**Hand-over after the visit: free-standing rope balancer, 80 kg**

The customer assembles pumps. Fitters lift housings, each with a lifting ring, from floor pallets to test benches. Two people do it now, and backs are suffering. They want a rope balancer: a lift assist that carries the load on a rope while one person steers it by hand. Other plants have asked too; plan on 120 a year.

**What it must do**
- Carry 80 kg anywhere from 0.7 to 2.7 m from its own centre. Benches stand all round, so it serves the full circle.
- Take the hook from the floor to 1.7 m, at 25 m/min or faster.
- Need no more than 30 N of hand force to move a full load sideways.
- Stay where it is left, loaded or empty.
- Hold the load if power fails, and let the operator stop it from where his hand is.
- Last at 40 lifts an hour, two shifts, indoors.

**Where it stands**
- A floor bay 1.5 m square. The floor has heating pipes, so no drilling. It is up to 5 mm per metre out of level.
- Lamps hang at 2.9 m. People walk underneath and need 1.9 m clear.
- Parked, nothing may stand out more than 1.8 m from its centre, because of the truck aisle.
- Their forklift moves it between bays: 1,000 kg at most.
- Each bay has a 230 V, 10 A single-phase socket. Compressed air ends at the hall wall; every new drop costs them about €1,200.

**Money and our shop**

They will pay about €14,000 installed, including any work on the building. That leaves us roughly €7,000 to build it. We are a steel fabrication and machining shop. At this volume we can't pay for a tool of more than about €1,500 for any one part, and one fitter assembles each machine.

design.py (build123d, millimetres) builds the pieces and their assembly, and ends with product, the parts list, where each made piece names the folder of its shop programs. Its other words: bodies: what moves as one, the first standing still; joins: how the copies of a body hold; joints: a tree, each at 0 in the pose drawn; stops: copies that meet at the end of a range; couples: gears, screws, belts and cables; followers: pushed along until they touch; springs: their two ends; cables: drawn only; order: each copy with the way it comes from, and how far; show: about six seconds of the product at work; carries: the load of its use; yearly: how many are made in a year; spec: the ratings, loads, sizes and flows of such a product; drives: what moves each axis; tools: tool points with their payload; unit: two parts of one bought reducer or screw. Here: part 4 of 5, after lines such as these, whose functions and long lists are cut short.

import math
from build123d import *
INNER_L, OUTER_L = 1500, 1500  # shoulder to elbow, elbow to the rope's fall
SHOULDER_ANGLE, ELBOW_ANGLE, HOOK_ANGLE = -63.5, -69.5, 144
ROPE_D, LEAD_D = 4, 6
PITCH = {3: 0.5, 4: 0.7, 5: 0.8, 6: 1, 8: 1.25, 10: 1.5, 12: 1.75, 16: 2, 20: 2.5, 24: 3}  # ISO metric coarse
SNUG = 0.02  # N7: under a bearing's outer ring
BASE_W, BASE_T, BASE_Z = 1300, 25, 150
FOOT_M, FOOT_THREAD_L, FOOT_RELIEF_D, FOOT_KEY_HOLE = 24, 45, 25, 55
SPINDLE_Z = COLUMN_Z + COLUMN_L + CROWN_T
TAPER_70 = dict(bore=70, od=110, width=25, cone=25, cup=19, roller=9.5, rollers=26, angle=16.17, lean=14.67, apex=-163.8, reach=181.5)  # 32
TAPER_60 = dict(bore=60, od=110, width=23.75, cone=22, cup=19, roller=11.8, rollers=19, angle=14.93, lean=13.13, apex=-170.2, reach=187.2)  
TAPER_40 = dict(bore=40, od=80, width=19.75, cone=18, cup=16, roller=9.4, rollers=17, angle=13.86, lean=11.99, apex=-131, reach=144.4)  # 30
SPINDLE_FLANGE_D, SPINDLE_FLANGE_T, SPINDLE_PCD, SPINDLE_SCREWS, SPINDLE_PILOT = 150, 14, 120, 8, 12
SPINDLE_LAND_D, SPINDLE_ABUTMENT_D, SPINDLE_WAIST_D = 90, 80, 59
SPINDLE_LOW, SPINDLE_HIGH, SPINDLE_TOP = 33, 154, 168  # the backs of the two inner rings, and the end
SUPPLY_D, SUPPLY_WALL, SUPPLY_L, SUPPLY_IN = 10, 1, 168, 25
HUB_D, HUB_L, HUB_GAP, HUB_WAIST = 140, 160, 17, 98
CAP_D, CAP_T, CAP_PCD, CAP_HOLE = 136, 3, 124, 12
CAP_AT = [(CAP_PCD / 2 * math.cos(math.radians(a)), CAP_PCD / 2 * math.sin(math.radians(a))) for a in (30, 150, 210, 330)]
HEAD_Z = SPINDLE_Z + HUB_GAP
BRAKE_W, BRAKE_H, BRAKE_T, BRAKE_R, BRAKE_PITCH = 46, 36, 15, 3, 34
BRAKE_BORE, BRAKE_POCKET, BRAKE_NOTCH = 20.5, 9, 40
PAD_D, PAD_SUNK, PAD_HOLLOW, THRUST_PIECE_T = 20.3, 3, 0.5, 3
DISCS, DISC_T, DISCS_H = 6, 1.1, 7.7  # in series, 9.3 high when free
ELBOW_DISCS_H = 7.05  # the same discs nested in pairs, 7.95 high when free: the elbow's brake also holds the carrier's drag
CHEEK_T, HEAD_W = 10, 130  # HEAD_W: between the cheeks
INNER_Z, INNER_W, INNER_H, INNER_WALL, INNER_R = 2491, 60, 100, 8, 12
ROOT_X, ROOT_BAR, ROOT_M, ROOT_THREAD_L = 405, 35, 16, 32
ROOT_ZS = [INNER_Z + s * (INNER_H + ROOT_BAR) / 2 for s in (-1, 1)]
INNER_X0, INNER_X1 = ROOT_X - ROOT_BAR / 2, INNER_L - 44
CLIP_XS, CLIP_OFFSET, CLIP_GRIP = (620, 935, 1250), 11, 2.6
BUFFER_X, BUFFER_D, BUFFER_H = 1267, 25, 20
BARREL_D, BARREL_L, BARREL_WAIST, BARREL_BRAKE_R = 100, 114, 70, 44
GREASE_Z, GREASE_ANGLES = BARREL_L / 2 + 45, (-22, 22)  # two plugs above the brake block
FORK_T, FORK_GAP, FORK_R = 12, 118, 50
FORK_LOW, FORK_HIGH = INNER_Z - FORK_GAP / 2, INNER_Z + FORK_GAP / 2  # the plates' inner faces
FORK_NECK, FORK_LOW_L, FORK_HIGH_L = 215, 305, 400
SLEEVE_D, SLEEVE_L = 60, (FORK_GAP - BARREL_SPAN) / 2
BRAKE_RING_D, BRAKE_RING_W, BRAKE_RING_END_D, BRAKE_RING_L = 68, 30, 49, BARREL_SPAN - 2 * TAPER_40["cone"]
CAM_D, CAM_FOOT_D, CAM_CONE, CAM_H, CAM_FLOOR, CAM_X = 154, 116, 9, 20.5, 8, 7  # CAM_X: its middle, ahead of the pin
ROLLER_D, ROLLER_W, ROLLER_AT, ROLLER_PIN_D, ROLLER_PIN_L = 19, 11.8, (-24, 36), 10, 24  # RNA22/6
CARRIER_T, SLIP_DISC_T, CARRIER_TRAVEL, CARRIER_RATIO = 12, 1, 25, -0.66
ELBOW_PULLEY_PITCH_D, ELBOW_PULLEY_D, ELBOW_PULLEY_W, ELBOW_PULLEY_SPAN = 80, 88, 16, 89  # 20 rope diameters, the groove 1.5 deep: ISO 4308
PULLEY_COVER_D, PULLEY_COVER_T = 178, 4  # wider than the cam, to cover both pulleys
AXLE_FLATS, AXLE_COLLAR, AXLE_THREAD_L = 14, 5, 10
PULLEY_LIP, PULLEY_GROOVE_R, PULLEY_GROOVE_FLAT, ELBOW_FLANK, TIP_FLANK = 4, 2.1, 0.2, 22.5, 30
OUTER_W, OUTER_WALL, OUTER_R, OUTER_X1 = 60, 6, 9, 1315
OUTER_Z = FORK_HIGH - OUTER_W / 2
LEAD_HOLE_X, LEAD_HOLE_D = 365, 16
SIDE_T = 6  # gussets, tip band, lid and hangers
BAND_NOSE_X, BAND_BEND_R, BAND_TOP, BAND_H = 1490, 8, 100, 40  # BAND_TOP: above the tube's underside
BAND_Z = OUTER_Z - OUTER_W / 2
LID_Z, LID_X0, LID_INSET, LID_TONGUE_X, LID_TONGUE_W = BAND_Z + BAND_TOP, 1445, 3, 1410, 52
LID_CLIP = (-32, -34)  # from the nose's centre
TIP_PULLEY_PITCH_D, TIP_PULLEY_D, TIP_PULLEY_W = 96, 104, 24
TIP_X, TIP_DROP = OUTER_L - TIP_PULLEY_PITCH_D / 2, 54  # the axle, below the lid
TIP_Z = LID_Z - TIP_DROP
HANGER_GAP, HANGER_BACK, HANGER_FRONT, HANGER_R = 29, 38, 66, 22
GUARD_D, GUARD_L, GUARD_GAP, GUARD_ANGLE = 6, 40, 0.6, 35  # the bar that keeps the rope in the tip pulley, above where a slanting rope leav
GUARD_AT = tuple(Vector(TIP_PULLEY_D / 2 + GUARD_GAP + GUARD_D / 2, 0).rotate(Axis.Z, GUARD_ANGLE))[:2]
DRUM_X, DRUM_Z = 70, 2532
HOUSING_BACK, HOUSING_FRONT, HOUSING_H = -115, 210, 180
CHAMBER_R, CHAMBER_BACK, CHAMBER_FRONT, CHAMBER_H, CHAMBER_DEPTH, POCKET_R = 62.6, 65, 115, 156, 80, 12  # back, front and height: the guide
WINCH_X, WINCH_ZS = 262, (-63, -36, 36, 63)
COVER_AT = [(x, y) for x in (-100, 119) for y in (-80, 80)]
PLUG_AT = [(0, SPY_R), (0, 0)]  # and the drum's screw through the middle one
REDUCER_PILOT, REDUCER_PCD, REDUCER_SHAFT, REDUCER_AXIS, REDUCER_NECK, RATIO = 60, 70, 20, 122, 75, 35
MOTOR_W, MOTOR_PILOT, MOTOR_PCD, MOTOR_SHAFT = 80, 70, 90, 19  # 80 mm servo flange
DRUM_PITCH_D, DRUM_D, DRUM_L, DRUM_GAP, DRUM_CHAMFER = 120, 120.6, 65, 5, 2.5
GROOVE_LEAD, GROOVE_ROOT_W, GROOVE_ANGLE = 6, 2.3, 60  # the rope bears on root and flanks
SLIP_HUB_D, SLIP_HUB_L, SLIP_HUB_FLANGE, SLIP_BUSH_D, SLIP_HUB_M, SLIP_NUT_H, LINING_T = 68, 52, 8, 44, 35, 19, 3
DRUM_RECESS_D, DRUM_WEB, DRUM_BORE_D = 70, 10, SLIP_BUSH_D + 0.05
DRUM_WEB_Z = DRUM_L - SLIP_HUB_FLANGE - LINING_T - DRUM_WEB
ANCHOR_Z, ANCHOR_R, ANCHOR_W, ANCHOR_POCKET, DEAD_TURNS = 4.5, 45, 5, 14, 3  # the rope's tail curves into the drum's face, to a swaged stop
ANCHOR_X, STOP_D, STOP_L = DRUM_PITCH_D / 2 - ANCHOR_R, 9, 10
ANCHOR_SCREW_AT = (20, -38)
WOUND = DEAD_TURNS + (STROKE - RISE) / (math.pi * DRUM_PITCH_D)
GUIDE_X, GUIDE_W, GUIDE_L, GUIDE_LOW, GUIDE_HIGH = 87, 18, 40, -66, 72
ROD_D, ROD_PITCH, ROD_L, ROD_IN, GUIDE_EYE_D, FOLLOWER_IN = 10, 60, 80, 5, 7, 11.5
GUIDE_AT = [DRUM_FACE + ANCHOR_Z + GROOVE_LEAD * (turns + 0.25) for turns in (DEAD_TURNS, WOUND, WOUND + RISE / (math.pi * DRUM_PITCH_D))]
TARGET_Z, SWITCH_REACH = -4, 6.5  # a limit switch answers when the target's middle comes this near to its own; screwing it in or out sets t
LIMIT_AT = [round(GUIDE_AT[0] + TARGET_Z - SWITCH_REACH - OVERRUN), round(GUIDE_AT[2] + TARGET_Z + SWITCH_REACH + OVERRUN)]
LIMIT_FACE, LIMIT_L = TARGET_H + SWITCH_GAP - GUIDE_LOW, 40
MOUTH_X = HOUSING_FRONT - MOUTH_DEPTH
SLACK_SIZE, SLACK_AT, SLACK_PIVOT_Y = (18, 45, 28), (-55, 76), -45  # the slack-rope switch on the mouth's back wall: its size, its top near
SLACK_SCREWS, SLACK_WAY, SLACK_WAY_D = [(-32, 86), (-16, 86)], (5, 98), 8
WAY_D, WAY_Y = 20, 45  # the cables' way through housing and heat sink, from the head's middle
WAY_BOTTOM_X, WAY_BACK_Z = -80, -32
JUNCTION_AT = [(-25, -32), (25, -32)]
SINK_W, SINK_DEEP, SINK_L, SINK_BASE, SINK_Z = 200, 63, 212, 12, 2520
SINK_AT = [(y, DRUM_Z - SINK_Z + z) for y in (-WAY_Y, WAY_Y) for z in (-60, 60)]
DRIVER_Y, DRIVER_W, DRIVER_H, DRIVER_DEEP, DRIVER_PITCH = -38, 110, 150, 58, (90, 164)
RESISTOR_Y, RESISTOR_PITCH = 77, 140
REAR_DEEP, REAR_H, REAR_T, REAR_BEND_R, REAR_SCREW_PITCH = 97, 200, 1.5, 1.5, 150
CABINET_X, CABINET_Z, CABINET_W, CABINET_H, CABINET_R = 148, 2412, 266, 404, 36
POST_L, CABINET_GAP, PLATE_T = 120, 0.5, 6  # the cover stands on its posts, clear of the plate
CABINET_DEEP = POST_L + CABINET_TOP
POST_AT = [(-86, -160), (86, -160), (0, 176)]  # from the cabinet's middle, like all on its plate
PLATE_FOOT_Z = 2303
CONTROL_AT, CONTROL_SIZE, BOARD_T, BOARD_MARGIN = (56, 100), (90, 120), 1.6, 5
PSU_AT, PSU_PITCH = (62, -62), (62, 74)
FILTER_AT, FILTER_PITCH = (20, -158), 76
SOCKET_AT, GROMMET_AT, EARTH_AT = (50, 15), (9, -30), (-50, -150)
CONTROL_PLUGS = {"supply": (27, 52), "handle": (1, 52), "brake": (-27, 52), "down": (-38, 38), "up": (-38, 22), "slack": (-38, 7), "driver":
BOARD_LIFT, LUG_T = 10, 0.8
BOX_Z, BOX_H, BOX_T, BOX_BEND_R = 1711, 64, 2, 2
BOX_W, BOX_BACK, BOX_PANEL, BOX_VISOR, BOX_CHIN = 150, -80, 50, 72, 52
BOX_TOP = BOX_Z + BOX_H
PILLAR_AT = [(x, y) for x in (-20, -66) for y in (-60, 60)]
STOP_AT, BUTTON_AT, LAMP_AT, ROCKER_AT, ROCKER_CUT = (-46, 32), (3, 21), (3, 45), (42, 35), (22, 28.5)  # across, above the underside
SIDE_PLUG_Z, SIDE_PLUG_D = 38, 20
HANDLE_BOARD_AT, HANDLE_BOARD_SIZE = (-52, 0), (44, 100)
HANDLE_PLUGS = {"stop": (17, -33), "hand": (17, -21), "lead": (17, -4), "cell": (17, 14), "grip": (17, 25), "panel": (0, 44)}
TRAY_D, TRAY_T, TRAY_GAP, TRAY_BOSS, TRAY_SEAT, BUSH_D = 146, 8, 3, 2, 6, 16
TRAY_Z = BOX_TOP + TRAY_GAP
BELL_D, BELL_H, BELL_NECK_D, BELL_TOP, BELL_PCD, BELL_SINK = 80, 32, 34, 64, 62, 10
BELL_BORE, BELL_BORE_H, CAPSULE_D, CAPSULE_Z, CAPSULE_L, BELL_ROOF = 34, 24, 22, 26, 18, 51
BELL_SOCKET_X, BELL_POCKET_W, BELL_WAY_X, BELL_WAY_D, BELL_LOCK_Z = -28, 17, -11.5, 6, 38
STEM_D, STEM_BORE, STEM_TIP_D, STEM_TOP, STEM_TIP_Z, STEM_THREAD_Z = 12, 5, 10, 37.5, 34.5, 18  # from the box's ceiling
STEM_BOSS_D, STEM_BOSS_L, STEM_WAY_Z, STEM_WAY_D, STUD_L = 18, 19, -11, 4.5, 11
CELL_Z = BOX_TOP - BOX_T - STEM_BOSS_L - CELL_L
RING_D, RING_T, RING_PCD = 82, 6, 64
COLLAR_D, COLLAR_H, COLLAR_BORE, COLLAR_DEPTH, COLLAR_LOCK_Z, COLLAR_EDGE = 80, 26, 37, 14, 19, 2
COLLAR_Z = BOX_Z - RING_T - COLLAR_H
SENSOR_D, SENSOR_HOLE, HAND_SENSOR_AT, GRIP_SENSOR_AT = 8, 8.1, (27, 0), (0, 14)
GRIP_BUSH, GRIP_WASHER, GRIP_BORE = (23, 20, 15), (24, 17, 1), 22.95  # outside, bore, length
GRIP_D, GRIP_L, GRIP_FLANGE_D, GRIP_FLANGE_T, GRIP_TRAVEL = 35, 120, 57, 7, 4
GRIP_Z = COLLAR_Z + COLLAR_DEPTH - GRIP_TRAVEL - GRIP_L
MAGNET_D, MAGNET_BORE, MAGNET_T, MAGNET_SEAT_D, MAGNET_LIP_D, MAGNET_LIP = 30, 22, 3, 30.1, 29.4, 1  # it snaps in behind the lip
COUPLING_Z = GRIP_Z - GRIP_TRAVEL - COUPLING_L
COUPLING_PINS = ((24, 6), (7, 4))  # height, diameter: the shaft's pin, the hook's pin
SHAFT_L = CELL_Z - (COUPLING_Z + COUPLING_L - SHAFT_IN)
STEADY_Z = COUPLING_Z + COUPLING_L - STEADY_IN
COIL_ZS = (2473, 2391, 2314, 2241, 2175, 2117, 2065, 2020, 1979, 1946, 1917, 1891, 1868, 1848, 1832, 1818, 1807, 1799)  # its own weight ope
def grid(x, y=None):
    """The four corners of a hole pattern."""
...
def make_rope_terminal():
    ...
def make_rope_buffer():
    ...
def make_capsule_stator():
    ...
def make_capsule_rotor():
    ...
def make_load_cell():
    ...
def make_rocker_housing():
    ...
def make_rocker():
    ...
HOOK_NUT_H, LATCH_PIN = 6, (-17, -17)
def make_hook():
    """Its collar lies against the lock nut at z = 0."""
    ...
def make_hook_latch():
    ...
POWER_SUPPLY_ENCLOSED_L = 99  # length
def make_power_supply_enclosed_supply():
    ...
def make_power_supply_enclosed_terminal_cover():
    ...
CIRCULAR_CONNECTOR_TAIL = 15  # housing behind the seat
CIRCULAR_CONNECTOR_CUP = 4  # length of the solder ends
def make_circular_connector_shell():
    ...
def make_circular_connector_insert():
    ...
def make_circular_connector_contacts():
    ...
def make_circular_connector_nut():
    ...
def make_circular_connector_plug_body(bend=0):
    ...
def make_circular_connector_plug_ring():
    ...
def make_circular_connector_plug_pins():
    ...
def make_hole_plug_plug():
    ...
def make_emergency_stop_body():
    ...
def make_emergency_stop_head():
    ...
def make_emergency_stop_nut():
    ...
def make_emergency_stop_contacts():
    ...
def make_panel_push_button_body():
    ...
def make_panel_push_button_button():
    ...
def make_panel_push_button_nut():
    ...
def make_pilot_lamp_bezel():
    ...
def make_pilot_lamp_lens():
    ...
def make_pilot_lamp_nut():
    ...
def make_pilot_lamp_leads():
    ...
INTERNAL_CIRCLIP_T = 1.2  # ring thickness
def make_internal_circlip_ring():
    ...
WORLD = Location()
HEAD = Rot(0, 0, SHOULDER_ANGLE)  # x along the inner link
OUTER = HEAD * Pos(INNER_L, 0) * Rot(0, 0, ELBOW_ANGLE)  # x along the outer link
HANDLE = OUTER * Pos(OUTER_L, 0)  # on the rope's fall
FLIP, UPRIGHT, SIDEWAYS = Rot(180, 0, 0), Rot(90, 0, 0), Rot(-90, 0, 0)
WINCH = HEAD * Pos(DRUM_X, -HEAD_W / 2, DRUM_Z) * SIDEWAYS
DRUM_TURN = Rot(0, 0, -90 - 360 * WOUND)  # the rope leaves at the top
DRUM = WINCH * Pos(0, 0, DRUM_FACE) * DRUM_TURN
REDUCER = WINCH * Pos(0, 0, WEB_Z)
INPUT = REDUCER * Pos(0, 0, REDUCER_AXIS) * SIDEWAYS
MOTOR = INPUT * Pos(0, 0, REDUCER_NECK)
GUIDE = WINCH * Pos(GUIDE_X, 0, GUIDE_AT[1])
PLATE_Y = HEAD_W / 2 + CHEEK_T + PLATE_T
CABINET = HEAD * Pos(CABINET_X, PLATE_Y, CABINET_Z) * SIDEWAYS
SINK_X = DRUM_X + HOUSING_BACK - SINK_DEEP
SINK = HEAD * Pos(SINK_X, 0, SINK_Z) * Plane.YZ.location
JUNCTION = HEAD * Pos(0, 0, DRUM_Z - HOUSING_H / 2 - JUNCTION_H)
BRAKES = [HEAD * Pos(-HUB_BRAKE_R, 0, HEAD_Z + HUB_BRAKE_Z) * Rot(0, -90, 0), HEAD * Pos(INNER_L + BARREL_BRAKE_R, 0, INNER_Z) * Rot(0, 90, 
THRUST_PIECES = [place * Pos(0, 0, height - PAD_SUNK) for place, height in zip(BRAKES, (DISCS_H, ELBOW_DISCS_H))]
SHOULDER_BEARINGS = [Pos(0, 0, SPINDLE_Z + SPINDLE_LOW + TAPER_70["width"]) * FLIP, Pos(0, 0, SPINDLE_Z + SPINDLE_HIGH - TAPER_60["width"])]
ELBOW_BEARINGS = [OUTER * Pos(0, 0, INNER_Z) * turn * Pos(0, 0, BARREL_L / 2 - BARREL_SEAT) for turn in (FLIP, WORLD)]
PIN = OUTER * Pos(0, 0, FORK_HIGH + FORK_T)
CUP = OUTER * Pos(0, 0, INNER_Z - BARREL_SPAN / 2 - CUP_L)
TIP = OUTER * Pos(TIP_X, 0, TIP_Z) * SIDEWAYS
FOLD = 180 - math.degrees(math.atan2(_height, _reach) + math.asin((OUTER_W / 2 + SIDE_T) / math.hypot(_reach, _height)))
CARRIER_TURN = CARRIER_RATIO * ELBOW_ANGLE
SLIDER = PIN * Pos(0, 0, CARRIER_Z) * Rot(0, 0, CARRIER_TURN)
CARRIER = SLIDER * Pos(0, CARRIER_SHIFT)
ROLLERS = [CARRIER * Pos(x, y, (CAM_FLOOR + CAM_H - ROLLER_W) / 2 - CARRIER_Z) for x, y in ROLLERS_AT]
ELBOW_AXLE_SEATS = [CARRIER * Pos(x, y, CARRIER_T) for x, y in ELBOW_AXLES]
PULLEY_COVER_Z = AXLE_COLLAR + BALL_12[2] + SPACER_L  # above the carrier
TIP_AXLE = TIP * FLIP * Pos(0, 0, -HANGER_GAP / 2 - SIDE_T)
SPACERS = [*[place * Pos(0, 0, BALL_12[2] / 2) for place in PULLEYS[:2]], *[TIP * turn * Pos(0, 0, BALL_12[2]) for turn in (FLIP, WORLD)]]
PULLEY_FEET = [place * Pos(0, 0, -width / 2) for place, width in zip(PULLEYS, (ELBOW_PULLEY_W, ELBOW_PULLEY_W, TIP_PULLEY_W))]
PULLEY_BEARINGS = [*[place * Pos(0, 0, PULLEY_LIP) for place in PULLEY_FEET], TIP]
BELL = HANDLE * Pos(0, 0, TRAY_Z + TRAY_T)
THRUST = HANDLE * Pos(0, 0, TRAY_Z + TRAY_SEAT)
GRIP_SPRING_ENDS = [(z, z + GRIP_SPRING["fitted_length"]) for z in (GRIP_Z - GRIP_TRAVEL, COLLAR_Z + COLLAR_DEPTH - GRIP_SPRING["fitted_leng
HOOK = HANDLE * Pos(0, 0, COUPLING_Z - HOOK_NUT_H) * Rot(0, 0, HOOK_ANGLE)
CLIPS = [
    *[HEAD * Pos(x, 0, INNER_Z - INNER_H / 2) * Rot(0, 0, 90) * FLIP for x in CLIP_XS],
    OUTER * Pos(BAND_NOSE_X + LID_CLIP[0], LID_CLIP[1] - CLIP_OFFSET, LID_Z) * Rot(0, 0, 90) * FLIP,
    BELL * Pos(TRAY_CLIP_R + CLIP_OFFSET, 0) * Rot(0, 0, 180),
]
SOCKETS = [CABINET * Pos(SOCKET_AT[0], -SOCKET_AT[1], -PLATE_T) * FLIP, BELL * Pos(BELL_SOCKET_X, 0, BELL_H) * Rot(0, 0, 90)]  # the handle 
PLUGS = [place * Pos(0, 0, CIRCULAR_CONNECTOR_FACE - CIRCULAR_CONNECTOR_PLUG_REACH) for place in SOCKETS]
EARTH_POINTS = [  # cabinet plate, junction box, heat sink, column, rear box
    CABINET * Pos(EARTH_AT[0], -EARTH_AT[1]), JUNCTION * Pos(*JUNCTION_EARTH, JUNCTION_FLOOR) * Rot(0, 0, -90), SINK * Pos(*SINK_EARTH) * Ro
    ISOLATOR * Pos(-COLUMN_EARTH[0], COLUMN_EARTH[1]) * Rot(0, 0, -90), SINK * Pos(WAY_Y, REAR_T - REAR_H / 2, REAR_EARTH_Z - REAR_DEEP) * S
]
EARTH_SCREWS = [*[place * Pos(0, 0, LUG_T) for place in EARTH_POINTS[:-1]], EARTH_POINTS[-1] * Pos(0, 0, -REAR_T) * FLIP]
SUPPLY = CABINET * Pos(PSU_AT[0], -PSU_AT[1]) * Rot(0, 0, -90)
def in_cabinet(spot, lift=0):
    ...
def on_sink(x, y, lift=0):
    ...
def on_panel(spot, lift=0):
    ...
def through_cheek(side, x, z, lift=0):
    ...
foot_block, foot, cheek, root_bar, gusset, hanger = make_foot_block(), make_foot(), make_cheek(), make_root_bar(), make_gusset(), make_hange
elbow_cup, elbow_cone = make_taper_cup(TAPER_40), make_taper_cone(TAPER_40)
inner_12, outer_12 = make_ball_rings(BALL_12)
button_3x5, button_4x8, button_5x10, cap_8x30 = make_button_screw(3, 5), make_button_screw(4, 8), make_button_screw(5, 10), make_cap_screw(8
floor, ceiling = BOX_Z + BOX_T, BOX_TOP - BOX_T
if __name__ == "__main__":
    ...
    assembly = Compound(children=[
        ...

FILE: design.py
        *[Pos(x, y, SPINDLE_Z + SPINDLE_FLANGE_T) * make_sunk_screw(10, 35) for x, y in ring_of(SPINDLE_PCD, SPINDLE_SCREWS)],  # Spindle screw
        SHOULDER_BEARINGS[0] * make_taper_cup(TAPER_70),  # Lower bearing cup-1
        SHOULDER_BEARINGS[0] * make_taper_cone(TAPER_70),  # Lower bearing cone-1
        SHOULDER_BEARINGS[1] * make_taper_cup(TAPER_60),  # Shoulder bearing cup-1
        SHOULDER_BEARINGS[1] * make_taper_cone(TAPER_60),  # Shoulder bearing cone-1
        Pos(0, 0, HEAD_Z + 0.5) * make_seal(SPINDLE_LAND_D, TAPER_60["od"], 12),  # Shoulder seal-1
        Pos(0, 0, SPINDLE_Z + SPINDLE_HIGH) * make_spindle_nut(),  # Spindle nut-1
        Pos(0, 0, SPINDLE_Z + SPINDLE_TOP - SUPPLY_IN) * make_supply_tube(),  # Supply tube-1
        HEAD * Pos(0, 0, HEAD_Z) * make_hub(),  # Hub-1
        *[HEAD * Pos(0, y, HEAD_Z) * UPRIGHT * cheek for y in (-HEAD_W / 2, HEAD_W / 2 + CHEEK_T)],  # Cheek
        HEAD * Pos(0, 0, HEAD_Z + HUB_L) * make_hub_cap(),  # Hub cap-1
        *[HEAD * Pos(x, y, HEAD_Z + HUB_L + CAP_T) * button_5x10 for x, y in CAP_AT],  # Cap screw

        BRAKES[0] * Pos(0, 0, -PAD_SUNK - SHOULDER_PAD_L) * make_shoulder_pad(),  # Shoulder pad-1
        BRAKES[1] * Pos(0, 0, -PAD_SUNK - ELBOW_PAD_L) * make_elbow_pad(),  # Elbow pad-1
        BRAKES[0] * Pos(0, 0, -PAD_SUNK) * make_disc_springs(DISCS_H),  # Brake springs-1

        BRAKES[1] * Pos(0, 0, -PAD_SUNK) * make_disc_springs(ELBOW_DISCS_H, nested=2),  # Elbow springs-1
        *[place * make_thrust_piece() for place in THRUST_PIECES],  # Thrust piece
        *[place * make_brake_block() for place in BRAKES],  # Brake block
        *[place * Pos(0, s * BRAKE_PITCH / 2, BRAKE_T - 5.5) * make_cap_screw(5, 20) for place in BRAKES for s in (-1, 1)],  # Brake block screw
        *[place * Pos(0, 0, BRAKE_T) * make_nut(8, 4) for place in BRAKES],  # Brake nut
        *[place * Pos(0, 0, THRUST_PIECE_T + 12) * make_set_screw(8, 12) for place in THRUST_PIECES],  # Brake screw

        HEAD * Pos(INNER_X0, 0, INNER_Z) * make_inner_tube(),  # Inner tube-1
        *[HEAD * Pos(ROOT_X, 0, z) * root_bar for z in ROOT_ZS],  # Root bar
        HEAD * Pos(INNER_X0, 0, INNER_Z) * Rot(0, -90, 0) * make_root_plate(),  # Root plate-1
        HEAD * Pos(INNER_L, 0, INNER_Z - BARREL_L / 2) * make_barrel(),  # Barrel-1
        *[HEAD * Pos(INNER_L, 0, INNER_Z - BARREL_L / 2) * facing(0, 0, GREASE_Z, way) * Pos(0, 0, BARREL_D / 2) * make_set_screw(5, 6) for way in GREASE_WAYS],  # Grease plug
        *[through_cheek(s, ROOT_X, z) * make_ring(30, 17, 3) for s in (-1, 1) for z in ROOT_ZS],  # Root washer
        *[through_cheek(s, ROOT_X, z, 3) * make_hex_bolt(ROOT_M, 40) for s in (-1, 1) for z in ROOT_ZS],  # Root bolt
        *[HEAD * facing(BUFFER_X, s * INNER_W / 2, INNER_Z, (0, s, 0)) * make_buffer() for s in (-1, 1)],  # Elbow buffer
        *[place * make_clip() for place in CLIPS],  # Lead clip
        *[place * Pos(CLIP_OFFSET, 0, CLIP_GRIP) * button_4x8 for place in CLIPS],  # Clip screw

        *[place * elbow_cup for place in ELBOW_BEARINGS],  # Elbow bearing cup
        *[place * elbow_cone for place in ELBOW_BEARINGS],  # Elbow bearing cone
        *[OUTER * Pos(0, 0, INNER_Z) * turn * Pos(0, 0, 0.5 - BARREL_L / 2) * make_seal(SLEEVE_D, TAPER_40["od"], 8) for turn in (WORLD, FLIP)],  # Elbow seal
        OUTER * Pos(0, 0, FORK_HIGH) * FLIP * make_elbow_sleeve(),  # Elbow sleeve-1
        PIN * Pos(CAM_X, 0) * make_elbow_cam(),  # Elbow cam-1
        PIN * make_elbow_pin(),  # Elbow pin-1
        *[PIN * Pos(x, y, CAM_FLOOR) * make_sunk_screw(6, 16) for x, y in KEEPER_AT],  # Keeper screw
        CUP * make_elbow_cup(),  # Elbow cup-1
        OUTER * Pos(0, 0, INNER_Z - BRAKE_RING_L / 2) * make_brake_ring(),  # Brake ring-1
        CUP * FLIP * make_sunk_screw(12, 35),  # Cup screw-1
        CARRIER * make_pulley_carrier(),  # Pulley carrier-1
        CARRIER * Pos(0, 0, -SLIP_DISC_T) * make_slip_disc(),  # Slip disc-1
        *[CARRIER * Pos(x, y, CARRIER_T - ROLLER_PIN_L) * make_dowel(ROLLER_PIN_D, ROLLER_PIN_L) for x, y in ROLLERS_AT],  # Roller pin
        *[place * make_ring(ROLLER_D, ROLLER_PIN_D + 0.04, ROLLER_W) for place in ROLLERS],  # Cam roller
        SLIDER * make_carrier_block(),  # Carrier block-1
        PIN * Pos(0, 0, PIN_GROOVE_Z) * make_circlip(CIRCLIP_12, 3.3, 1.8),  # Carrier circlip-1
        *[place * make_elbow_axle() for place in ELBOW_AXLE_SEATS],  # Elbow axle
        CARRIER * Pos(0, 0, CARRIER_T + PULLEY_COVER_Z) * make_pulley_cover(),  # Pulley cover-1
        *[place * Pos(0, 0, PULLEY_COVER_Z + PULLEY_COVER_T) * make_button_screw(6, 12) for place in ELBOW_AXLE_SEATS],  # Pulley cover screw

        *[place * make_elbow_pulley() for place in PULLEY_FEET[:2]],  # Elbow pulley
        PULLEY_FEET[2] * make_tip_pulley(),  # Tip pulley-1
        *[place * inner_12 for place in PULLEY_BEARINGS],  # Bearing 6001 inner
        *[place * outer_12 for place in PULLEY_BEARINGS],  # Bearing 6001 outer
        *[place * Pos(0, 0, PULLEY_LIP - INTERNAL_CIRCLIP_T) * make_internal_circlip_ring() for place in PULLEY_FEET],  # Bore circlip
        *[place * make_pulley_spacer() for place in SPACERS],  # Pulley spacer
        TIP_AXLE * make_pulley_axle(),  # Pulley axle-1
        TIP_AXLE * Pos(0, 0, AXLE_GRIP) * make_circlip(CIRCLIP_12, 3.3, 1.8),  # Axle circlip-1

        OUTER * Pos(FORK_NECK, 0, OUTER_Z) * make_outer_tube(),  # Outer tube-1
        OUTER * Pos(0, 0, FORK_HIGH) * make_upper_fork_plate(),  # Upper fork plate-1
        OUTER * Pos(0, 0, FORK_LOW - FORK_T) * make_lower_fork_plate(),  # Lower fork plate-1
        *[OUTER * Pos(FORK_NECK, y, FORK_LOW - FORK_T) * UPRIGHT * gusset for y in (-OUTER_W / 2, OUTER_W / 2 + SIDE_T)],  # Gusset
        OUTER * Pos(LEAD_HOLE_X, 0, BAND_Z) * FLIP * make_grommet(LEAD_HOLE_D, 12, OUTER_WALL),  # Link grommet-1
        OUTER * Pos(BAND_NOSE_X, 0, BAND_Z) * make_tip_band(),  # Tip band-1
        OUTER * Pos(BAND_NOSE_X, 0, LID_Z) * make_tip_lid(),  # Tip lid-1
        *[OUTER * Pos(TIP_X, y, TIP_Z) * UPRIGHT * hanger for y in (-HANGER_GAP / 2, HANGER_GAP / 2 + SIDE_T)],  # Hanger
        TIP * Pos(GUARD_AT[0], -GUARD_AT[1], GUARD_L / 2) * make_spring_pin(GUARD_D, GUARD_L),  # Rope guard-1

        WINCH * make_winch_housing(),  # Winch housing-1
        *[through_cheek(s, WINCH_X, DRUM_Z + z, PLATE_T * (s > 0)) * cap_8x30 for s in (-1, 1) for z in WINCH_ZS],  # Winch screw
        REDUCER * make_reducer_case(),  # Reducer case-1
        REDUCER * DRUM_TURN * make_reducer_output(),  # Reducer output-1
        INPUT * make_reducer_input(),  # Reducer input-1
        *[WINCH * Pos(x, y, CHAMBER_DEPTH + 6.5) * FLIP * make_cap_screw(6, 16) for x, y in REDUCER_AT],  # Reducer screw
        MOTOR * make_motor_stator(),  # Motor stator-1
        MOTOR * make_motor_rotor(),  # Motor rotor-1
        MOTOR * make_motor_brake(),  # Motor brake-1
        MOTOR * make_motor_encoder(),  # Motor encoder-1
        *[MOTOR * Pos(x, y, MOTOR_FLANGE_T) * make_cap_screw(5, 20) for x, y in ring_of(MOTOR_PCD, 4, 45)],  # Motor screw
        REDUCER * DRUM_TURN * DRUM_KEY * make_key(DRUM_KEY_L),  # Drum key-1
        MOTOR * MOTOR_KEY * make_key(MOTOR_KEY_L),  # Motor key-1
        DRUM * make_drum(),  # Drum-1
        DRUM * make_slip_hub(),  # Slip hub-1
        *[DRUM * Pos(0, 0, z) * make_ring(SLIP_HUB_D, DRUM_BORE_D, LINING_T) for z in (DRUM_WEB_Z - LINING_T, DRUM_WEB_Z + DRUM_WEB)],  # Slip lining
        DRUM * Pos(0, 0, SLIP_NUT_Z) * make_slip_nut(),  # Slip hub nut-1
        DRUM * Pos(0, 0, SLIP_HUB_Z - 4) * make_ring(23, 8.4, 4),  # Drum washer-1
        DRUM * Pos(0, 0, SLIP_HUB_Z - 4) * FLIP * make_cap_screw(8, 35),  # Drum screw-1
        DRUM * facing(ANCHOR_X, -ANCHOR_R, ANCHOR_Z, (-1, 0, 0)) * make_ring(STOP_D, ROPE_D, STOP_L),  # Rope stop-1
        DRUM * Pos(*ANCHOR_SCREW_AT) * FLIP * make_flange_screw(5, 10),  # Anchor screw-1
        GUIDE * make_rope_guide(),  # Rope guide-1
        GUIDE * facing(FOLLOWER_IN - GUIDE_L / 2, 0, 0, (-1, 0, 0)) * make_dowel(3, 20),  # Guide pin-1
        GUIDE * facing(0, -GUIDE_LOW, TARGET_Z, (0, 1, 0)) * make_hex_bolt(6, 12),  # Limit target-1
        *[WINCH * Pos(x, y, CHAMBER_DEPTH + ROD_IN - ROD_L) * make_dowel(ROD_D, ROD_L) for x, y in ROD_AT],  # Guide rod
        *[WINCH * facing(GUIDE_X, LIMIT_FACE, z, (0, 1, 0)) * make_sensor(12, LIMIT_L) for z in LIMIT_AT],  # Limit switch
        *[WINCH * facing(GUIDE_X, HOUSING_H / 2, z, (0, 1, 0)) * make_nut(12, 2.5, 15) for z in LIMIT_AT],  # Limit switch nut
        WINCH * make_slack_switch(),  # Slack switch-1
        WINCH * make_slack_lever(),  # Slack switch lever-1
        *[WINCH * facing(MOUTH_X + SLACK_SIZE[0], y, z, (1, 0, 0)) * make_cap_screw(4, 25) for y, z in SLACK_SCREWS],  # Slack switch screw
        WINCH * make_winch_cover(),  # Winch cover-1
        *[WINCH * Pos(x, y) * FLIP * make_hole_plug_plug() for x, y in PLUG_AT],  # Cover plug
        *[WINCH * Pos(x, y) * FLIP * make_sunk_screw(6, 20) for x, y in COVER_AT],  # Cover screw

        JUNCTION * make_junction_box(),  # Junction box-1
        *[JUNCTION * Pos(x, y) * FLIP * make_cap_screw(5, 60) for x, y in JUNCTION_AT],  # Junction screw
        JUNCTION * make_connector_stator(),  # Rotary connector stator-1
        JUNCTION * make_connector_rotor(),  # Rotary connector rotor-1
        JUNCTION * facing(-SUPPLY_D / 2 - 5, 0, -CONNECTOR_LOCK, (-1, 0, 0)) * make_set_screw(4, 5),  # Connector screw-1
        SINK * make_heat_sink(),  # Heat sink-1
        *[on_sink(x, y, -6.5) * make_cap_screw(6, 70) for x, y in SINK_AT],  # Sink screw
        on_sink(DRIVER_Y, 0) * make_servo_driver(),  # Servo driver-1
        on_sink(RESISTOR_Y, 0) * make_braking_resistor(),  # Braking resistor-1
        *[on_sink(x, y, 3) * button_4x8 for x, y in SINK_TAPPED],  # Driver screw
        SINK * Pos(0, 0, -REAR_DEEP) * make_rear_box(),  # Rear box-1
        *[SINK * facing(i * REAR_W / 2, j * REAR_SCREW_PITCH / 2, SINK_BASE / 2, (i, 0, 0)) * button_4x8 for i in (-1, 1) for j in (-1, 1)],  # Rear box screw
        CABINET * FLIP * make_cabinet_plate(),  # Cabinet plate-1
        *[in_cabinet(spot) * make_button_screw(5, 12) for spot in PLATE_SCREWS],  # Plate screw
        in_cabinet(on_plate(WINCH_X, PLATE_FOOT_Z)) * make_button_screw(6, 12),  # Plate foot screw-1
        SUPPLY * make_power_supply_enclosed_supply(),  # Power supply-1
        SUPPLY * make_power_supply_enclosed_terminal_cover(),  # Power supply cover-1
        *[in_cabinet(spot, -PLATE_T) * FLIP * make_ring(7, 3.2, 0.5) for spot in shifted(grid(*PSU_PITCH), PSU_AT)],  # Supply washer
        *[in_cabinet(spot, -PLATE_T - 0.5) * FLIP * make_button_screw(3, 8) for spot in shifted(grid(*PSU_PITCH), PSU_AT)],  # Supply screw
        in_cabinet(FILTER_AT) * make_mains_filter(),  # Mains filter-1
        *[in_cabinet(spot, 3) * button_4x8 for spot in FILTER_SCREWS],  # Filter screw
        *[place * make_ring_lug() for place in EARTH_POINTS],  # Earth terminal
        *[place * make_button_screw(5, 8) for place in EARTH_SCREWS],  # Earth screw
        EARTH_POINTS[-1] * Pos(0, 0, LUG_T) * make_nut(5, 4.7),  # Earth nut-1
        *[in_cabinet(spot) * make_standoff(3, 5.5, BOARD_LIFT, PLATE_T) for spot in shifted(CONTROL_HOLES, CONTROL_AT)],  # Control board standoff
        in_cabinet(CONTROL_AT, BOARD_LIFT) * make_control_board(),  # Control board-1
        *[in_cabinet(spot, BOARD_LIFT + BOARD_T) * button_3x5 for spot in shifted(CONTROL_HOLES, CONTROL_AT)],  # Control board screw
        in_cabinet(GROMMET_AT) * make_grommet(16, 12, PLATE_T),  # Cabinet grommet-1
        *[place * make_circular_connector_shell() for place in SOCKETS],  # Lead socket
        *[place * make_circular_connector_insert() for place in SOCKETS],  # Lead socket insert
        *[place * make_circular_connector_contacts() for place in SOCKETS],  # Lead socket contacts
        SOCKETS[0] * Pos(0, 0, 2 - PLATE_T) * make_circular_connector_nut(),  # Lead socket nut-1
        PLUGS[0] * make_circular_connector_plug_body(),  # Lead plug-1
        PLUGS[0] * make_circular_connector_plug_ring(),  # Lead plug ring-1
        PLUGS[0] * make_circular_connector_plug_pins(),  # Lead plug pins-1
        *[in_cabinet(spot) * make_standoff(5, 8, POST_L, 8) for spot in POST_AT],  # Cabinet post
        CABINET * make_cabinet_cover(),  # Cabinet cover-1
        *[in_cabinet(spot, CABINET_DEEP) * button_5x10 for spot in POST_AT],  # Cabinet screw

        BELL * Pos(0, 0, BELL_TOP) * make_rope_terminal(),  # Rope terminal-1
        BELL * Pos(0, 0, BELL_TOP) * make_nut(10, 5),  # Terminal nut-1
        BELL * Pos(0, 0, BELL_TOP + TERMINAL_SLEEVE) * make_rope_buffer(),  # Rope buffer-1
        BELL * make_swivel_bell(),  # Swivel bell-1
        *[BELL * Pos(x, y, BELL_H - BELL_SINK) * make_cap_screw(5, 30) for x, y in BELL_AT],  # Bell screw
        BELL * Pos(0, 0, CAPSULE_Z) * make_capsule_stator(),  # Slip ring stator-1
        BELL * Pos(0, 0, CAPSULE_Z) * make_capsule_rotor(),  # Slip ring rotor-1
        BELL * facing(CAPSULE_D / 2 - 0.02 + 6, 0, BELL_LOCK_Z, (1, 0, 0)) * make_set_screw(4, 6),  # Slip ring screw-1
        PLUGS[1] * make_circular_connector_plug_body(90),  # Handle plug-1
        PLUGS[1] * make_circular_connector_plug_ring(),  # Handle plug ring-1
        PLUGS[1] * make_circular_connector_plug_pins(),  # Handle plug pins-1
        HANDLE * Pos(0, 0, TRAY_Z) * make_coil_tray(),  # Coil tray-1
        HANDLE * Pos(0, 0, TRAY_Z) * make_ring(BUSH_D + SNUG, STEM_D + 0.04, TRAY_SEAT),  # Swivel bush-1
        THRUST * make_thrust_seat(),  # Thrust bearing seat-1
        THRUST * Pos(0, 0, THRUST_H) * FLIP * make_thrust_washer(THRUST_BORE, THRUST_OD - 0.2),  # Thrust bearing runner-1
        THRUST * Pos(0, 0, THRUST_H) * make_nut(12, 10.8, insert=3.6),  # Swivel nut-1
        HANDLE * Pos(0, 0, ceiling) * make_swivel_stem(),  # Swivel stem-1
        HANDLE * Pos(0, 0, ceiling + STEM_TIP_Z) * make_circlip(CIRCLIP_10, 3.3, 1.8),  # Stem circlip-1
        HANDLE * facing(-STEM_BORE / 2, 0, ceiling + STEM_WAY_Z, (-1, 0, 0)) * make_ring(STEM_WAY_D + 0.08, 3.2, 8),  # Stem grommet-1
        HANDLE * Pos(0, 0, BOX_TOP) * FLIP * make_handle_cover(),  # Handle cover-1
        *[HANDLE * Pos(x, y, BOX_TOP) * button_4x8 for x, y in STEM_AT],  # Stem screw
        HANDLE * facing(0, BOX_W / 2, BOX_Z + SIDE_PLUG_Z, (0, 1, 0)) * make_hole_plug_plug(),  # Side plug-1
        *[HANDLE * Pos(x, y, floor) * make_standoff(4, 7, ceiling - floor) for x, y in PILLAR_AT],  # Box pillar
        *[HANDLE * Pos(x, y, z) * turn * button_4x8 for z, turn in ((BOX_TOP, WORLD), (BOX_Z, FLIP)) for x, y in PILLAR_AT],  # Pillar screw
        HANDLE * Pos(0, 0, CELL_Z) * make_load_cell(),  # Load cell-1
        HANDLE * Pos(0, 0, CELL_Z - SHAFT_L) * make_handle_shaft(),  # Handle shaft-1
        HANDLE * Pos(0, 0, BOX_Z) * make_handle_chassis(),  # Handle chassis-1
        on_panel(STOP_AT) * make_ring(52, 22.3, 1),  # Stop legend plate-1
        on_panel(STOP_AT, 1) * make_emergency_stop_body(),  # Stop button body-1
        on_panel(STOP_AT, 1) * make_emergency_stop_head(),  # Stop button head-1
        on_panel(STOP_AT) * make_emergency_stop_nut(),  # Stop button nut-1
        on_panel(STOP_AT, 1) * make_emergency_stop_contacts(),  # Stop button contacts-1
        on_panel(BUTTON_AT) * make_panel_push_button_body(),  # Start button-1
        on_panel(BUTTON_AT) * make_panel_push_button_button(),  # Start button cap-1
        on_panel(BUTTON_AT) * make_panel_push_button_nut(),  # Start button nut-1
        on_panel(LAMP_AT) * make_pilot_lamp_bezel(),  # Status lamp-1
        on_panel(LAMP_AT) * make_pilot_lamp_lens(),  # Status lamp lens-1
        on_panel(LAMP_AT) * make_pilot_lamp_leads(),  # Status lamp leads-1
        on_panel(LAMP_AT) * make_pilot_lamp_nut(),  # Status lamp nut-1
        on_panel(ROCKER_AT) * make_rocker_housing(),  # Mode switch housing-1
        on_panel(ROCKER_AT) * make_rocker(),  # Mode switch rocker-1
        *[HANDLE * Pos(x, y, floor) * make_standoff(3, 5.5, BOARD_LIFT) for x, y in HANDLE_BOARD_HOLES],  # Handle board standoff
        HANDLE * Pos(*HANDLE_BOARD_AT, floor + BOARD_LIFT) * make_handle_board(),  # Handle board-1
        *[HANDLE * Pos(x, y, z) * turn * button_3x5 for z, turn in ((BOX_Z, FLIP), (floor + BOARD_LIFT + BOARD_T, WORLD)) for x, y in HANDLE_BOARD_HOLES],  # Handle board screw
        HANDLE * Pos(0, 0, BOX_Z - RING_T) * make_collar_ring(),  # Collar ring-1
        HANDLE * Pos(0, 0, COLLAR_Z) * make_collar(),  # Collar-1
        *[HANDLE * Pos(x, y, floor) * make_button_screw(4, 16) for x, y in RING_AT],  # Collar screw
        HANDLE * Pos(*HAND_SENSOR_AT, COLLAR_Z) * make_sensor(SENSOR_D, 30),  # Hand sensor-1
        HANDLE * Pos(*GRIP_SENSOR_AT, COLLAR_Z + COLLAR_DEPTH + 0.5) * make_sensor(SENSOR_D, 16),  # Grip sensor-1
        HANDLE * facing(HAND_SENSOR_AT[0] + SENSOR_D / 2 + 8, 0, COLLAR_Z + COLLAR_LOCK_Z, (1, 0, 0)) * make_set_screw(4, 8),  # Hand sensor screw-1
        HANDLE * facing(0, GRIP_SENSOR_AT[1] + SENSOR_D / 2 + 20, COLLAR_Z + COLLAR_LOCK_Z, (0, 1, 0)) * make_set_screw(4, 20),  # Grip sensor screw-1
        HANDLE * Pos(0, 0, STEADY_Z) * make_grip_tube(),  # Grip tube-1
        HANDLE * Pos(0, 0, STEADY_Z + STEADY_GROOVE_Z) * make_circlip(CIRCLIP_16, 3.7, 2.2),  # Tube circlip-1
        HANDLE * Pos(0, 0, GRIP_Z) * make_grip(),  # Grip-1
        *[HANDLE * Pos(0, 0, STEADY_Z + z) * turn * Pos(0, 0, GRIP_TRAVEL) * make_ring(*GRIP_BUSH) for z, turn in zip(STEADY_JOURNAL, (WORLD, FLIP))],  # Grip bush
        *[HANDLE * Pos(0, 0, STEADY_Z + z) * turn * make_ring(*GRIP_WASHER) for z, turn in zip(STEADY_JOURNAL, (FLIP, WORLD))],  # Grip washer
        HANDLE * Pos(0, 0, GRIP_Z + GRIP_L - MAGNET_LIP - MAGNET_T) * make_ring(MAGNET_D, MAGNET_BORE, MAGNET_T),  # Grip magnet-1
        *[HANDLE * Pos(0, 0, z) * make_grip_spring() for z, _ in GRIP_SPRING_ENDS],  # Grip spring
        HANDLE * Pos(0, 0, COUPLING_Z) * make_coupling(),  # Coupling-1
        HANDLE * facing(20, 0, COUPLING_Z + COUPLING_PINS[0][0], (1, 0, 0)) * make_spring_pin(6, 40),  # Shaft pin-1
        HANDLE * facing(18, 0, COUPLING_Z + COUPLING_PINS[1][0], (1, 0, 0)) * make_spring_pin(4, 36),  # Hook pin-1
        HOOK * make_nut(12, HOOK_NUT_H),  # Hook nut-1
        HOOK * make_hook(),  # Hook-1
        HOOK * make_hook_latch(),  # Hook latch-1
    ])

# ================================================================ the product
def point(frame, x=0, y=0, z=0):
    return [round(v, 2) for v in (frame * Pos(x, y, z)).position]


def heading(frame, x, y, z):
    return [round(v, 4) for v in ((frame * Pos(x, y, z)).position - frame.position).normalized()]


def each(piece, last=1, first=1):
    return [f"{piece}-{k}" for k in range(first, last + 1)]


def one(*pieces):
    return [f"{piece}-1" for piece in pieces]


def made(material, finish, *names, **more):
    return {name: {"folder": name.lower().replace(" ", "_"), "material": material, "finish": finish, **more} for name in names}


def unit(name, material, finish, grams, *threads, **more):
    return {"bought": name, "material": material, "finish": finish, "grams": grams, **({"threads": list(threads)} if threads else {}), **more}


def thread(male, d, z0, z1, pitch=None, at=(0, 0)):
    return {"male": male, "d": d, "pitch": pitch or PITCH[d], "from": [*at, z0], "to": [*at, z1]}


def put(copies, frame=WORLD, way=(0, 0, 1), travel=60):
    return {"put": copies, "from": heading(frame, *way), "travel": travel}


def group(name, *steps):
    return {"group": name, "steps": [{"put": steps[0]}, *steps[1:]]}


def welds(*pairs):
    """MAG fillet welds."""
    return [[a, b, "weld"] for a, others in pairs for b in others]


def presses(*pairs):
    return [[a, b, "press"] for a, others in pairs for b in others]


def hinge(name, on, moves, frame, **more):
    return {"name": name, "type": "hinge", "on": on, "moves": moves, "at": point(frame), "axis": heading(frame, 0, 0, 1), **more}


def slide(name, on, frame, way, low, high, **more):
    return {"name": name, "type": "slide", "on": on, "moves": name, "at": point(frame), "axis": heading(frame, *way), "range": [round(low, 2), round(high, 2)], **more}


def passing(body, frame, spot, way):
    return [body, point(frame, *spot), heading(frame, *way)]


def run(body, frame, *corners, bend=20):
    """A cable's points along straight runs with rounded corners."""
    spots = [Vector(c) for c in corners]
    ways = [(b - a).normalized() for a, b in zip(spots, spots[1:])]
    through = [(spots[0], ways[0])]
    for spot, come, go in zip(spots[1:], ways, ways[1:]):
        back = bend * math.tan(math.radians(come.get_angle(go)) / 2)
        through += [(spot - come * back, come), (spot + go * back, go)]
    through.append((spots[-1], ways[-1]))
    return [passing(body, frame, *here) for before, here in zip([None, *through], through) if not before or (here[0] - before[0]).length > 0.5]


def wound(body, frame, radius, angles, heights, hand=1):
    """A cable's points round the frame's z axis."""
    through = []
    for k, (angle, z) in enumerate(zip(angles, heights)):
        a, i, j = math.radians(angle), max(k - 1, 0), min(k + 1, len(angles) - 1)
        climb = (heights[j] - heights[i]) / math.radians(abs(angles[j] - angles[i])) / radius
        through.append(passing(body, frame, (radius * math.cos(a), radius * math.sin(a), z), (-hand * math.sin(a), hand * math.cos(a), climb)))
    return through


def cable(d, *parts, finish="black rubber"):
    return {"d": d, "finish": finish, "through": [spot for part in parts for spot in part]}


def paid_out(mm, left_since=None):
    """How drum and pulleys stand with so much rope paid out; left_since: where the rope went over to the elbow's left pulley."""
    at_elbow = ("right pulley", -mm) if left_since is None else ("left pulley", mm - left_since)
    return {name: round(360 * length / (math.pi * d)) for name, length, d in (
        ("drum", mm, DRUM_PITCH_D), (*at_elbow, ELBOW_PULLEY_PITCH_D), ("tip pulley", mm, TIP_PULLEY_PITCH_D))}


def control_plug(name, lift=3):
    x, y = CONTROL_PLUGS[name]
    return CABINET_X + CONTROL_AT[0] + x, PLATE_Y + BOARD_LIFT + BOARD_T + lift, CABINET_Z + CONTROL_AT[1] - y


def handle_plug(name, lift=3):
    x, y = HANDLE_PLUGS[name]
    return HANDLE_BOARD_AT[0] + x, HANDLE_BOARD_AT[1] + y, BOX_Z + BOX_T + BOARD_LIFT + BOARD_T + lift


def motor_plug(name, rise=0):
    side, down = MOTOR_PLUGS[name]
    return DRUM_X + MOTOR_W / 2 + 11, WEB_Z - HEAD_W / 2 + REDUCER_AXIS - side, DRUM_Z - REDUCER_NECK - down + rise


def from_driver(plug, lane_y, lane_z, turn_x, out_y):
    """Corners from one of the driver's plugs through heat sink and gallery into the cabinet."""
    x, z, way_z = SINK_X - 40, SINK_Z + 28 * plug, DRUM_Z + WAY_BACK_Z + lane_z
    y, low = WAY_Y + lane_y, way_z - 22
    return [(x, DRIVER_Y + DRIVER_W / 2 + 6, z), (x, y, z), (SINK_X - 8, y, way_z), (-20, y, way_z), (35, y, low), (turn_x, y, low), (turn_x, out_y, low)]


GREEN, STEEL, MILD, ALLOY, ALUMINIUM, ACETAL = "#1cf01c paint", "structural steel S355", "mild steel S235", "alloy steel 42CrMo4", "aluminium 6061-T6", "acetal (POM)"
BLACK, RACE, RUBBER = "#18181a paint", "bearing steel 100Cr6", "rubber NBR"
MOTOR_NAME = "AC servo motor 230 V 750 W, 3000 rpm, 2.4 N m, 80 flange, with 24 V 4 N m spring brake and multi-turn absolute encoder"
REDUCER_NAME = "right-angle planetary reducer, size 80, 35:1, 110 N m, sealed, output on two taper roller bearings, 3200 N radial"
STOP_NAME = "emergency stop button 22 mm, 40 mm head, twist release, 2 NC"
CONNECTOR_NAME, CAPSULE_NAME = "rotary connector (slip ring), 3 poles, 250 V 16 A, M20", "capsule slip ring 22 mm, 8 ways, 2 A"
SOCKET_NAME, THRUST_NAME = "circular connector M12 A, 8 pins, panel, front mount, 30 V, 2 A", "one-way thrust ball bearing 51101, 12 x 26 x 9, its cage drawn with the housing washer"
BUTTON_NAME, LAMP_NAME = "panel push button 16 mm, momentary, flush, 3 A", "panel indicator lamp 8 mm, LED, 24 V DC, red"
ROCKER_NAME, HOOK_NAME = "rocker switch 31 x 25, cut-out 28.5 x 22, red, 24 V", "forged shank hook M12 with spring latch, 250 kg"
SUPPLY_NAME, PLUG_NAME = "enclosed power supply 24 V 50 W, 2.2 A, 99 x 82 x 30", "circular cable plug M12 A, 8 pins, straight, 30 V, 2 A"
ANGLED_PLUG_NAME = "circular cable plug M12 A, 8 pins, angled, 30 V, 2 A"
SLACK_NAME = "slack-rope limit switch 45 x 28 x 18 with sprung roller lever, 24 V"
MM_PER_DEGREE = math.pi * DRUM_PITCH_D / 360
ELBOW_RANGE = [round(-FOLD - ELBOW_ANGLE, 1), round(FOLD - ELBOW_ANGLE, 1)]
CLIP_EYE = LEAD_D / 2 + 1.2  # the lead's middle, above a clip's seat
COIL_HEAD = (BAND_NOSE_X - OUTER_L + LID_CLIP[0], LID_CLIP[1] - CLIP_OFFSET, LID_Z - CLIP_EYE)  # from the rope's fall
COIL_HEIGHTS = [a + (b - a) * k / 4 for a, b in zip(COIL_ZS, [*COIL_ZS[1:], TRAY_Z + TRAY_T + CLIP_EYE]) for k in range(4)]
COIL_ANGLES = [90 * k for k in range(len(COIL_HEIGHTS))]
COIL_HUNG = 4 * 6  # the points that stay with the link
DRUM_ANGLES = [360 * WOUND * k / 42 for k in range(43)]
ROPE_Y, ROPE_Z = GUIDE_AT[1] - GROOVE_LEAD / 4 - HEAD_W / 2, DRUM_Z + DRUM_PITCH_D / 2
WRAP = [90 - CARRIER_TURN - ELBOW_ANGLE * k / 2 for k in (2, 1, 0)]  # of the rope on the right pulley
UNDER_LINK = INNER_Z - INNER_H / 2 - CLIP_EYE
NEAR, FAR, BELOW, ABOVE, AHEAD, BEHIND = (0, -1, 0), (0, 1, 0), (0, 0, -1), (0, 0, 1), (1, 0, 0), (-1, 0, 0)
SOCKET_X, SOCKET_Z = CABINET_X + SOCKET_AT[0], CABINET_Z + SOCKET_AT[1]
GROMMET_X, GROMMET_Z = CABINET_X + GROMMET_AT[0], CABINET_Z + GROMMET_AT[1]
FILTER_TOP, PSU_TOP = CABINET_Z + FILTER_AT[1] + FILTER_SIZE[1] / 2, CABINET_Z + PSU_AT[1] + POWER_SUPPLY_ENCLOSED_L / 2
PSU_X, STEM_WAY = CABINET_X + PSU_AT[0], BOX_TOP - BOX_T + STEM_WAY_Z
SLACK_LEAD = (DRUM_X + MOUTH_X + 12, SLACK_WAY[1] - HEAD_W / 2, DRUM_Z - SLACK_WAY[0])  # where the switch's lead turns toward the gallery
BELL_LANE, BELL_TAILS = BELL_WAY_X - 1.2, BELL_H - CIRCULAR_CONNECTOR_TAIL - CIRCULAR_CONNECTOR_CUP

product = {
    "name": "Rope balancer on a folding arm, column model, 80 kg",
    "yearly": 120,
    "pieces": {
        **made(MILD, GREEN, "Base plate", "Runner", "Foot block", "Ballast bar", "Tip band", "Tip lid", "Hanger", "Gusset", "Hub cap"),
        **made(STEEL, GREEN, "Foot flange", "Column tube", "Crown plate", "Hub", "Cheek", "Inner tube", "Root bar", "Root plate", "Barrel", "Outer tube", "Upper fork plate", "Lower fork plate"),
        **made(ALLOY, "bright steel", "Elbow pin", "Handle shaft"),
        **made(ALLOY, "zinc steel", "Elbow cam"),
        **made(ALLOY, "bright steel", "Spindle", threads=[thread(True, TAPER_60["bore"], SPINDLE_TOP, SPINDLE_HIGH - 2, 2)]),
        **made(ALLOY, "bright steel", "Swivel stem", threads=[thread(True, STEM_D, STEM_TIP_Z, STEM_THREAD_Z)]),
        **made("steel C45", "bright steel", "Elbow sleeve", "Brake ring", "Thrust piece", "Pulley axle", "Pulley spacer", "Drum"),
        **made("steel C45", "bright steel", "Elbow axle", threads=[thread(True, 10, -STUD_L, -3), thread(False, 6, ELBOW_AXLE_L, ELBOW_AXLE_L - AXLE_THREAD_L)]),
        **made("steel C45", GREEN, "Elbow cup"),
        **made("stainless steel 304", "stainless steel", "Grip tube", "Coupling"),
        **made("PA6", "grey plastic", "Supply tube"),
        **made("phosphor bronze", "bronze", "Shoulder pad", "Elbow pad", "Carrier block"),
        **made(ALUMINIUM, "#d9e0e6 paint", "Winch cover", "Junction box"),
        **made(ALUMINIUM, "#d9e0e6 paint", "Winch housing", threads=[
            {"male": False, "d": 12, "pitch": 1, "from": [GUIDE_X, HOUSING_H / 2, z], "to": [GUIDE_X, CHAMBER_H / 2, z]} for z in LIMIT_AT]),
        **made(ALUMINIUM, "aluminium", "Collar"),
        **made(ALUMINIUM, "black aluminium", "Pulley carrier", threads=[thread(False, 10, CARRIER_T, 0, at=spot) for spot in ELBOW_AXLES]),
        **made(ALUMINIUM, "aluminium", "Brake block", threads=[thread(False, 8, BRAKE_POCKET, BRAKE_T)]),
        **made(ALUMINIUM, BLACK, "Coil tray"),
        **made(ALUMINIUM, BLACK, "Swivel bell", threads=[thread(False, 10, BELL_ROOF, BELL_TOP), thread(False, 16, BELL_BORE_H, BELL_H, 1.5, (BELL_SOCKET_X, 0))]),
        **made("aluminium 6063-T6", BLACK, "Heat sink"),
        **made(ACETAL, "black plastic", "Grip", "Collar ring", "Slip disc"),
        **made(ACETAL, "white plastic", "Elbow pulley", "Tip pulley", "Rope guide"),
        **made(MILD, "black paint", "Cabinet plate", "Pulley cover"),
        **made("steel DC01", "black paint", "Rear box"),
        **made("steel DC01", "#d5dcd0 paint", "Handle cover", "Handle chassis"),
        **made("ABS V0", "#202224 plastic", "Cabinet cover"),
        **made("spring steel", "spring steel", "Grip spring"),
        **made("FR4", "green", "Control board", "Handle board"),
        **{name: {"bought": size} for size, names in {
            "ISO4017 M20x45": ["Column bolt"], "ISO4017 M16x40": ["Root bolt"], "ISO4017 M6x12": ["Limit target"], "ISO4017 M12x100": ["Ballast screw"],
            "ISO7089 M20": ["Column washer"], "ISO7089 M16": ["Root washer"], "ISO7089 M3": ["Supply washer"],
            "ISO4035 M24": ["Foot nut"], "ISO4035 M12": ["Hook nut"], "ISO4035 M10": ["Terminal nut"], "ISO4035 M8": ["Brake nut"], "ISO7040 M12": ["Swivel nut"], "ISO4032 M5": ["Earth nut"],
            "ISO4026 M12x20": ["Jack screw"], "ISO4026 M5x6": ["Grease plug"], "ISO4026 M4x6": ["Slip ring screw"],
            "ISO4026 M8x12": ["Brake screw"], "ISO4026 M4x5": ["Connector screw"], "ISO4026 M4x8": ["Hand sensor screw"], "ISO4026 M4x20": ["Grip sensor screw"],
            "ISO10642 M12x35": ["Cup screw"], "ISO10642 M10x35": ["Spindle screw"],
            "ISO10642 M6x16": ["Keeper screw"], "ISO10642 M6x20": ["Cover screw"],
            "ISO4762 M8x30": ["Winch screw"], "ISO4762 M8x35": ["Drum screw"], "ISO4762 M6x16": ["Reducer screw"], "ISO4762 M6x70": ["Sink screw"],
            "ISO4762 M5x20": ["Motor screw", "Brake block screw"], "ISO4762 M5x30": ["Bell screw"], "ISO4762 M5x60": ["Junction screw"], "ISO4762 M4x25": ["Slack switch screw"],
            "ISO7380 M6x12": ["Isolator screw", "Plate foot screw", "Pulley cover screw"], "ISO7380 M5x12": ["Plate screw"], "ISO7380 M5x10": ["Cap screw", "Cabinet screw"], "ISO7380 M5x8": ["Earth screw"],
            "ISO7380 M4x8": ["Clip screw", "Driver screw", "Rear box screw", "Filter screw", "Stem screw", "Pillar screw"], "ISO7380 M4x16": ["Collar screw"],
            "ISO7380 M3x8": ["Supply screw"], "ISO7380 M3x5": ["Control board screw", "Handle board screw"], "ISO2338 3x20": ["Guide pin"], "ISO2338 10x80": ["Guide rod"],
            "BEARING 6001": ["Bearing 6001 inner", "Bearing 6001 outer"],
        }.items() for name in names},
        "Levelling foot": unit("levelling foot M24 x 120, base 118, 2000 kg", "stainless steel 304", "stainless steel", 1100, thread(True, FOOT_M, 27, BASE_Z - 2)),
        "Isolator": unit("enclosed main switch 230 V 16 A with 10 A circuit breaker and mains inlet", "PC V0", "grey plastic", 450),
        "Lower bearing cup": unit("taper roller bearing 32014, 70 x 110 x 25", RACE, "ground steel", 220),
        "Lower bearing cone": unit("taper roller bearing 32014, 70 x 110 x 25", RACE, "ground steel", 620),
        "Shoulder bearing cup": unit("taper roller bearing 30212, 60 x 110 x 23.75", RACE, "ground steel", 290),
        "Shoulder bearing cone": unit("taper roller bearing 30212, 60 x 110 x 23.75", RACE, "ground steel", 590),
        "Elbow bearing cup": unit("taper roller bearing 30208, 40 x 80 x 19.75", RACE, "ground steel", 139),
        "Elbow bearing cone": unit("taper roller bearing 30208, 40 x 80 x 19.75", RACE, "ground steel", 281),
        "Shoulder seal": unit("rotary shaft seal 90 x 110 x 12, type A, nbr", RUBBER, "black rubber", 83),
        "Elbow seal": unit("rotary shaft seal 60 x 80 x 8, type A, nbr", RUBBER, "black rubber", 39),
        "Spindle nut": unit("self-locking slotted bearing nut M60x2", "steel", "bright steel", 170, thread(False, 60, 0, 11, 2)),
        "Brake springs": unit("six disc springs DIN 2093 A, 20 x 10.2 x 1.1, in series: 1225 N, 1.6 shorter than free", "spring steel", "blackened steel", 12),
        "Elbow springs": unit("six disc springs DIN 2093 A, 20 x 10.2 x 1.1, three nested pairs in series: 2730 N, 0.9 shorter than free", "spring steel", "blackened steel", 12),
        "Elbow buffer": unit("rubber buffer 25 x 20, stud M6 x 18", "rubber NR", "black rubber", 22, thread(True, 6, 0, -18)),
        "Lead clip": unit("nylon P-clip 6 mm, 10 wide, M4, black", "PA6", "black plastic", 0.7),
        "Cam roller": unit("needle support roller RNA22/6-2RS, 10 x 19 x 11.8", RACE, "ground steel", 18),
        "Roller pin": unit("hardened dowel pin 10 m6 x 24, steel, ISO 8734", RACE, "ground steel", 14.6),
        "Bore circlip": unit("bore circlip DIN 472 28 x 1.2, groove 29.4 x 1.3", "spring steel", "blackened steel", 1.8),
        "Tube circlip": unit("shaft circlip DIN 471 16 x 1, groove 15.2 x 1.1", "spring steel", "blackened steel", 0.76),
        "Stem circlip": unit("shaft circlip DIN 471 10 x 1, groove 9.6 x 1.1", "spring steel", "blackened steel", 0.43),
        **dict.fromkeys(("Axle circlip", "Carrier circlip"), unit("shaft circlip DIN 471 12 x 1, groove 11.5 x 1.1", "spring steel", "blackened steel", 0.5)),
        "Link grommet": unit("rubber grommet for a 16 mm hole, 6 mm panel", "rubber", "black rubber", 2, flexible=True),
        "Cabinet grommet": unit("rubber grommet for a 16 mm hole, 6 mm panel", "rubber", "black rubber", 2, flexible=True),
        "Stem grommet": unit("rubber cable sleeve 3 x 4.5, 8 long", "rubber", "black rubber", 0.1),
        "Reducer case": unit(REDUCER_NAME, "aluminium", "aluminium", 2900, *[thread(False, 6, 0, 13, at=spot) for spot in REDUCER_AT], *[
            {"male": False, "d": 5, "pitch": PITCH[5], "from": [x, REDUCER_NECK, REDUCER_AXIS + z], "to": [x, REDUCER_NECK - 14, REDUCER_AXIS + z]} for x, z in ring_of(MOTOR_PCD, 4, 45)]),
        "Reducer output": unit(REDUCER_NAME, "steel", "bright steel", 1600, thread(False, 8, SHAFT_END, SHAFT_END + 20)),
        "Reducer input": unit(REDUCER_NAME, "steel", "bright steel", 500),
        "Motor stator": unit(MOTOR_NAME, "aluminium", "black paint", 1900),
        "Motor rotor": unit(MOTOR_NAME, "steel", "bright steel", 750),
        "Motor brake": unit(MOTOR_NAME, "steel", "black paint", 650),
        "Motor encoder": unit(MOTOR_NAME, "PBT-GF30", "black plastic", 150),
        "Drum key": unit("parallel key DIN6885 A 6 x 6 x 32, steel C45", "steel C45", "bright steel", 8.7),
        "Motor key": unit("parallel key DIN6885 A 6 x 6 x 25, steel C45", "steel C45", "bright steel", 6.7),
        "Slip hub": unit("hub of a friction torque limiter 68, 20 to 120 N m, keyed bore 20", "steel C45", "blackened steel", 380, thread(True, SLIP_HUB_M, SLIP_HUB_Z, SLIP_NUT_Z + 14, 1.5)),
        "Slip hub nut": unit("locking nut M35x1.5 with disc springs and pressure ring, for a friction torque limiter 68", "steel C45", "blackened steel", 250, thread(False, SLIP_HUB_M, 0, 9, 1.5)),
        "Slip lining": unit("friction lining 68 x 44 x 3, for a torque limiter", "phenolic laminate", "brown plastic", 11),
        "Rope stop": unit("swaged end stop 9 x 10 for 4 mm wire rope", "stainless steel 316", "stainless steel", 4),
        "Anchor screw": unit("flanged button head screw ISO 7380-2 M5 x 10", "steel", "blackened steel", 2.8, thread(True, 5, 0, -10)),
        "Slack switch": unit(SLACK_NAME, "PA6-GF30", "black plastic", 35),
        "Slack switch lever": unit(SLACK_NAME, "stainless steel 304", "stainless steel", 12),
        "Drum washer": unit("thick washer DIN 6340 M8, 8.4 x 23 x 4", "steel", "blackened steel", 11),
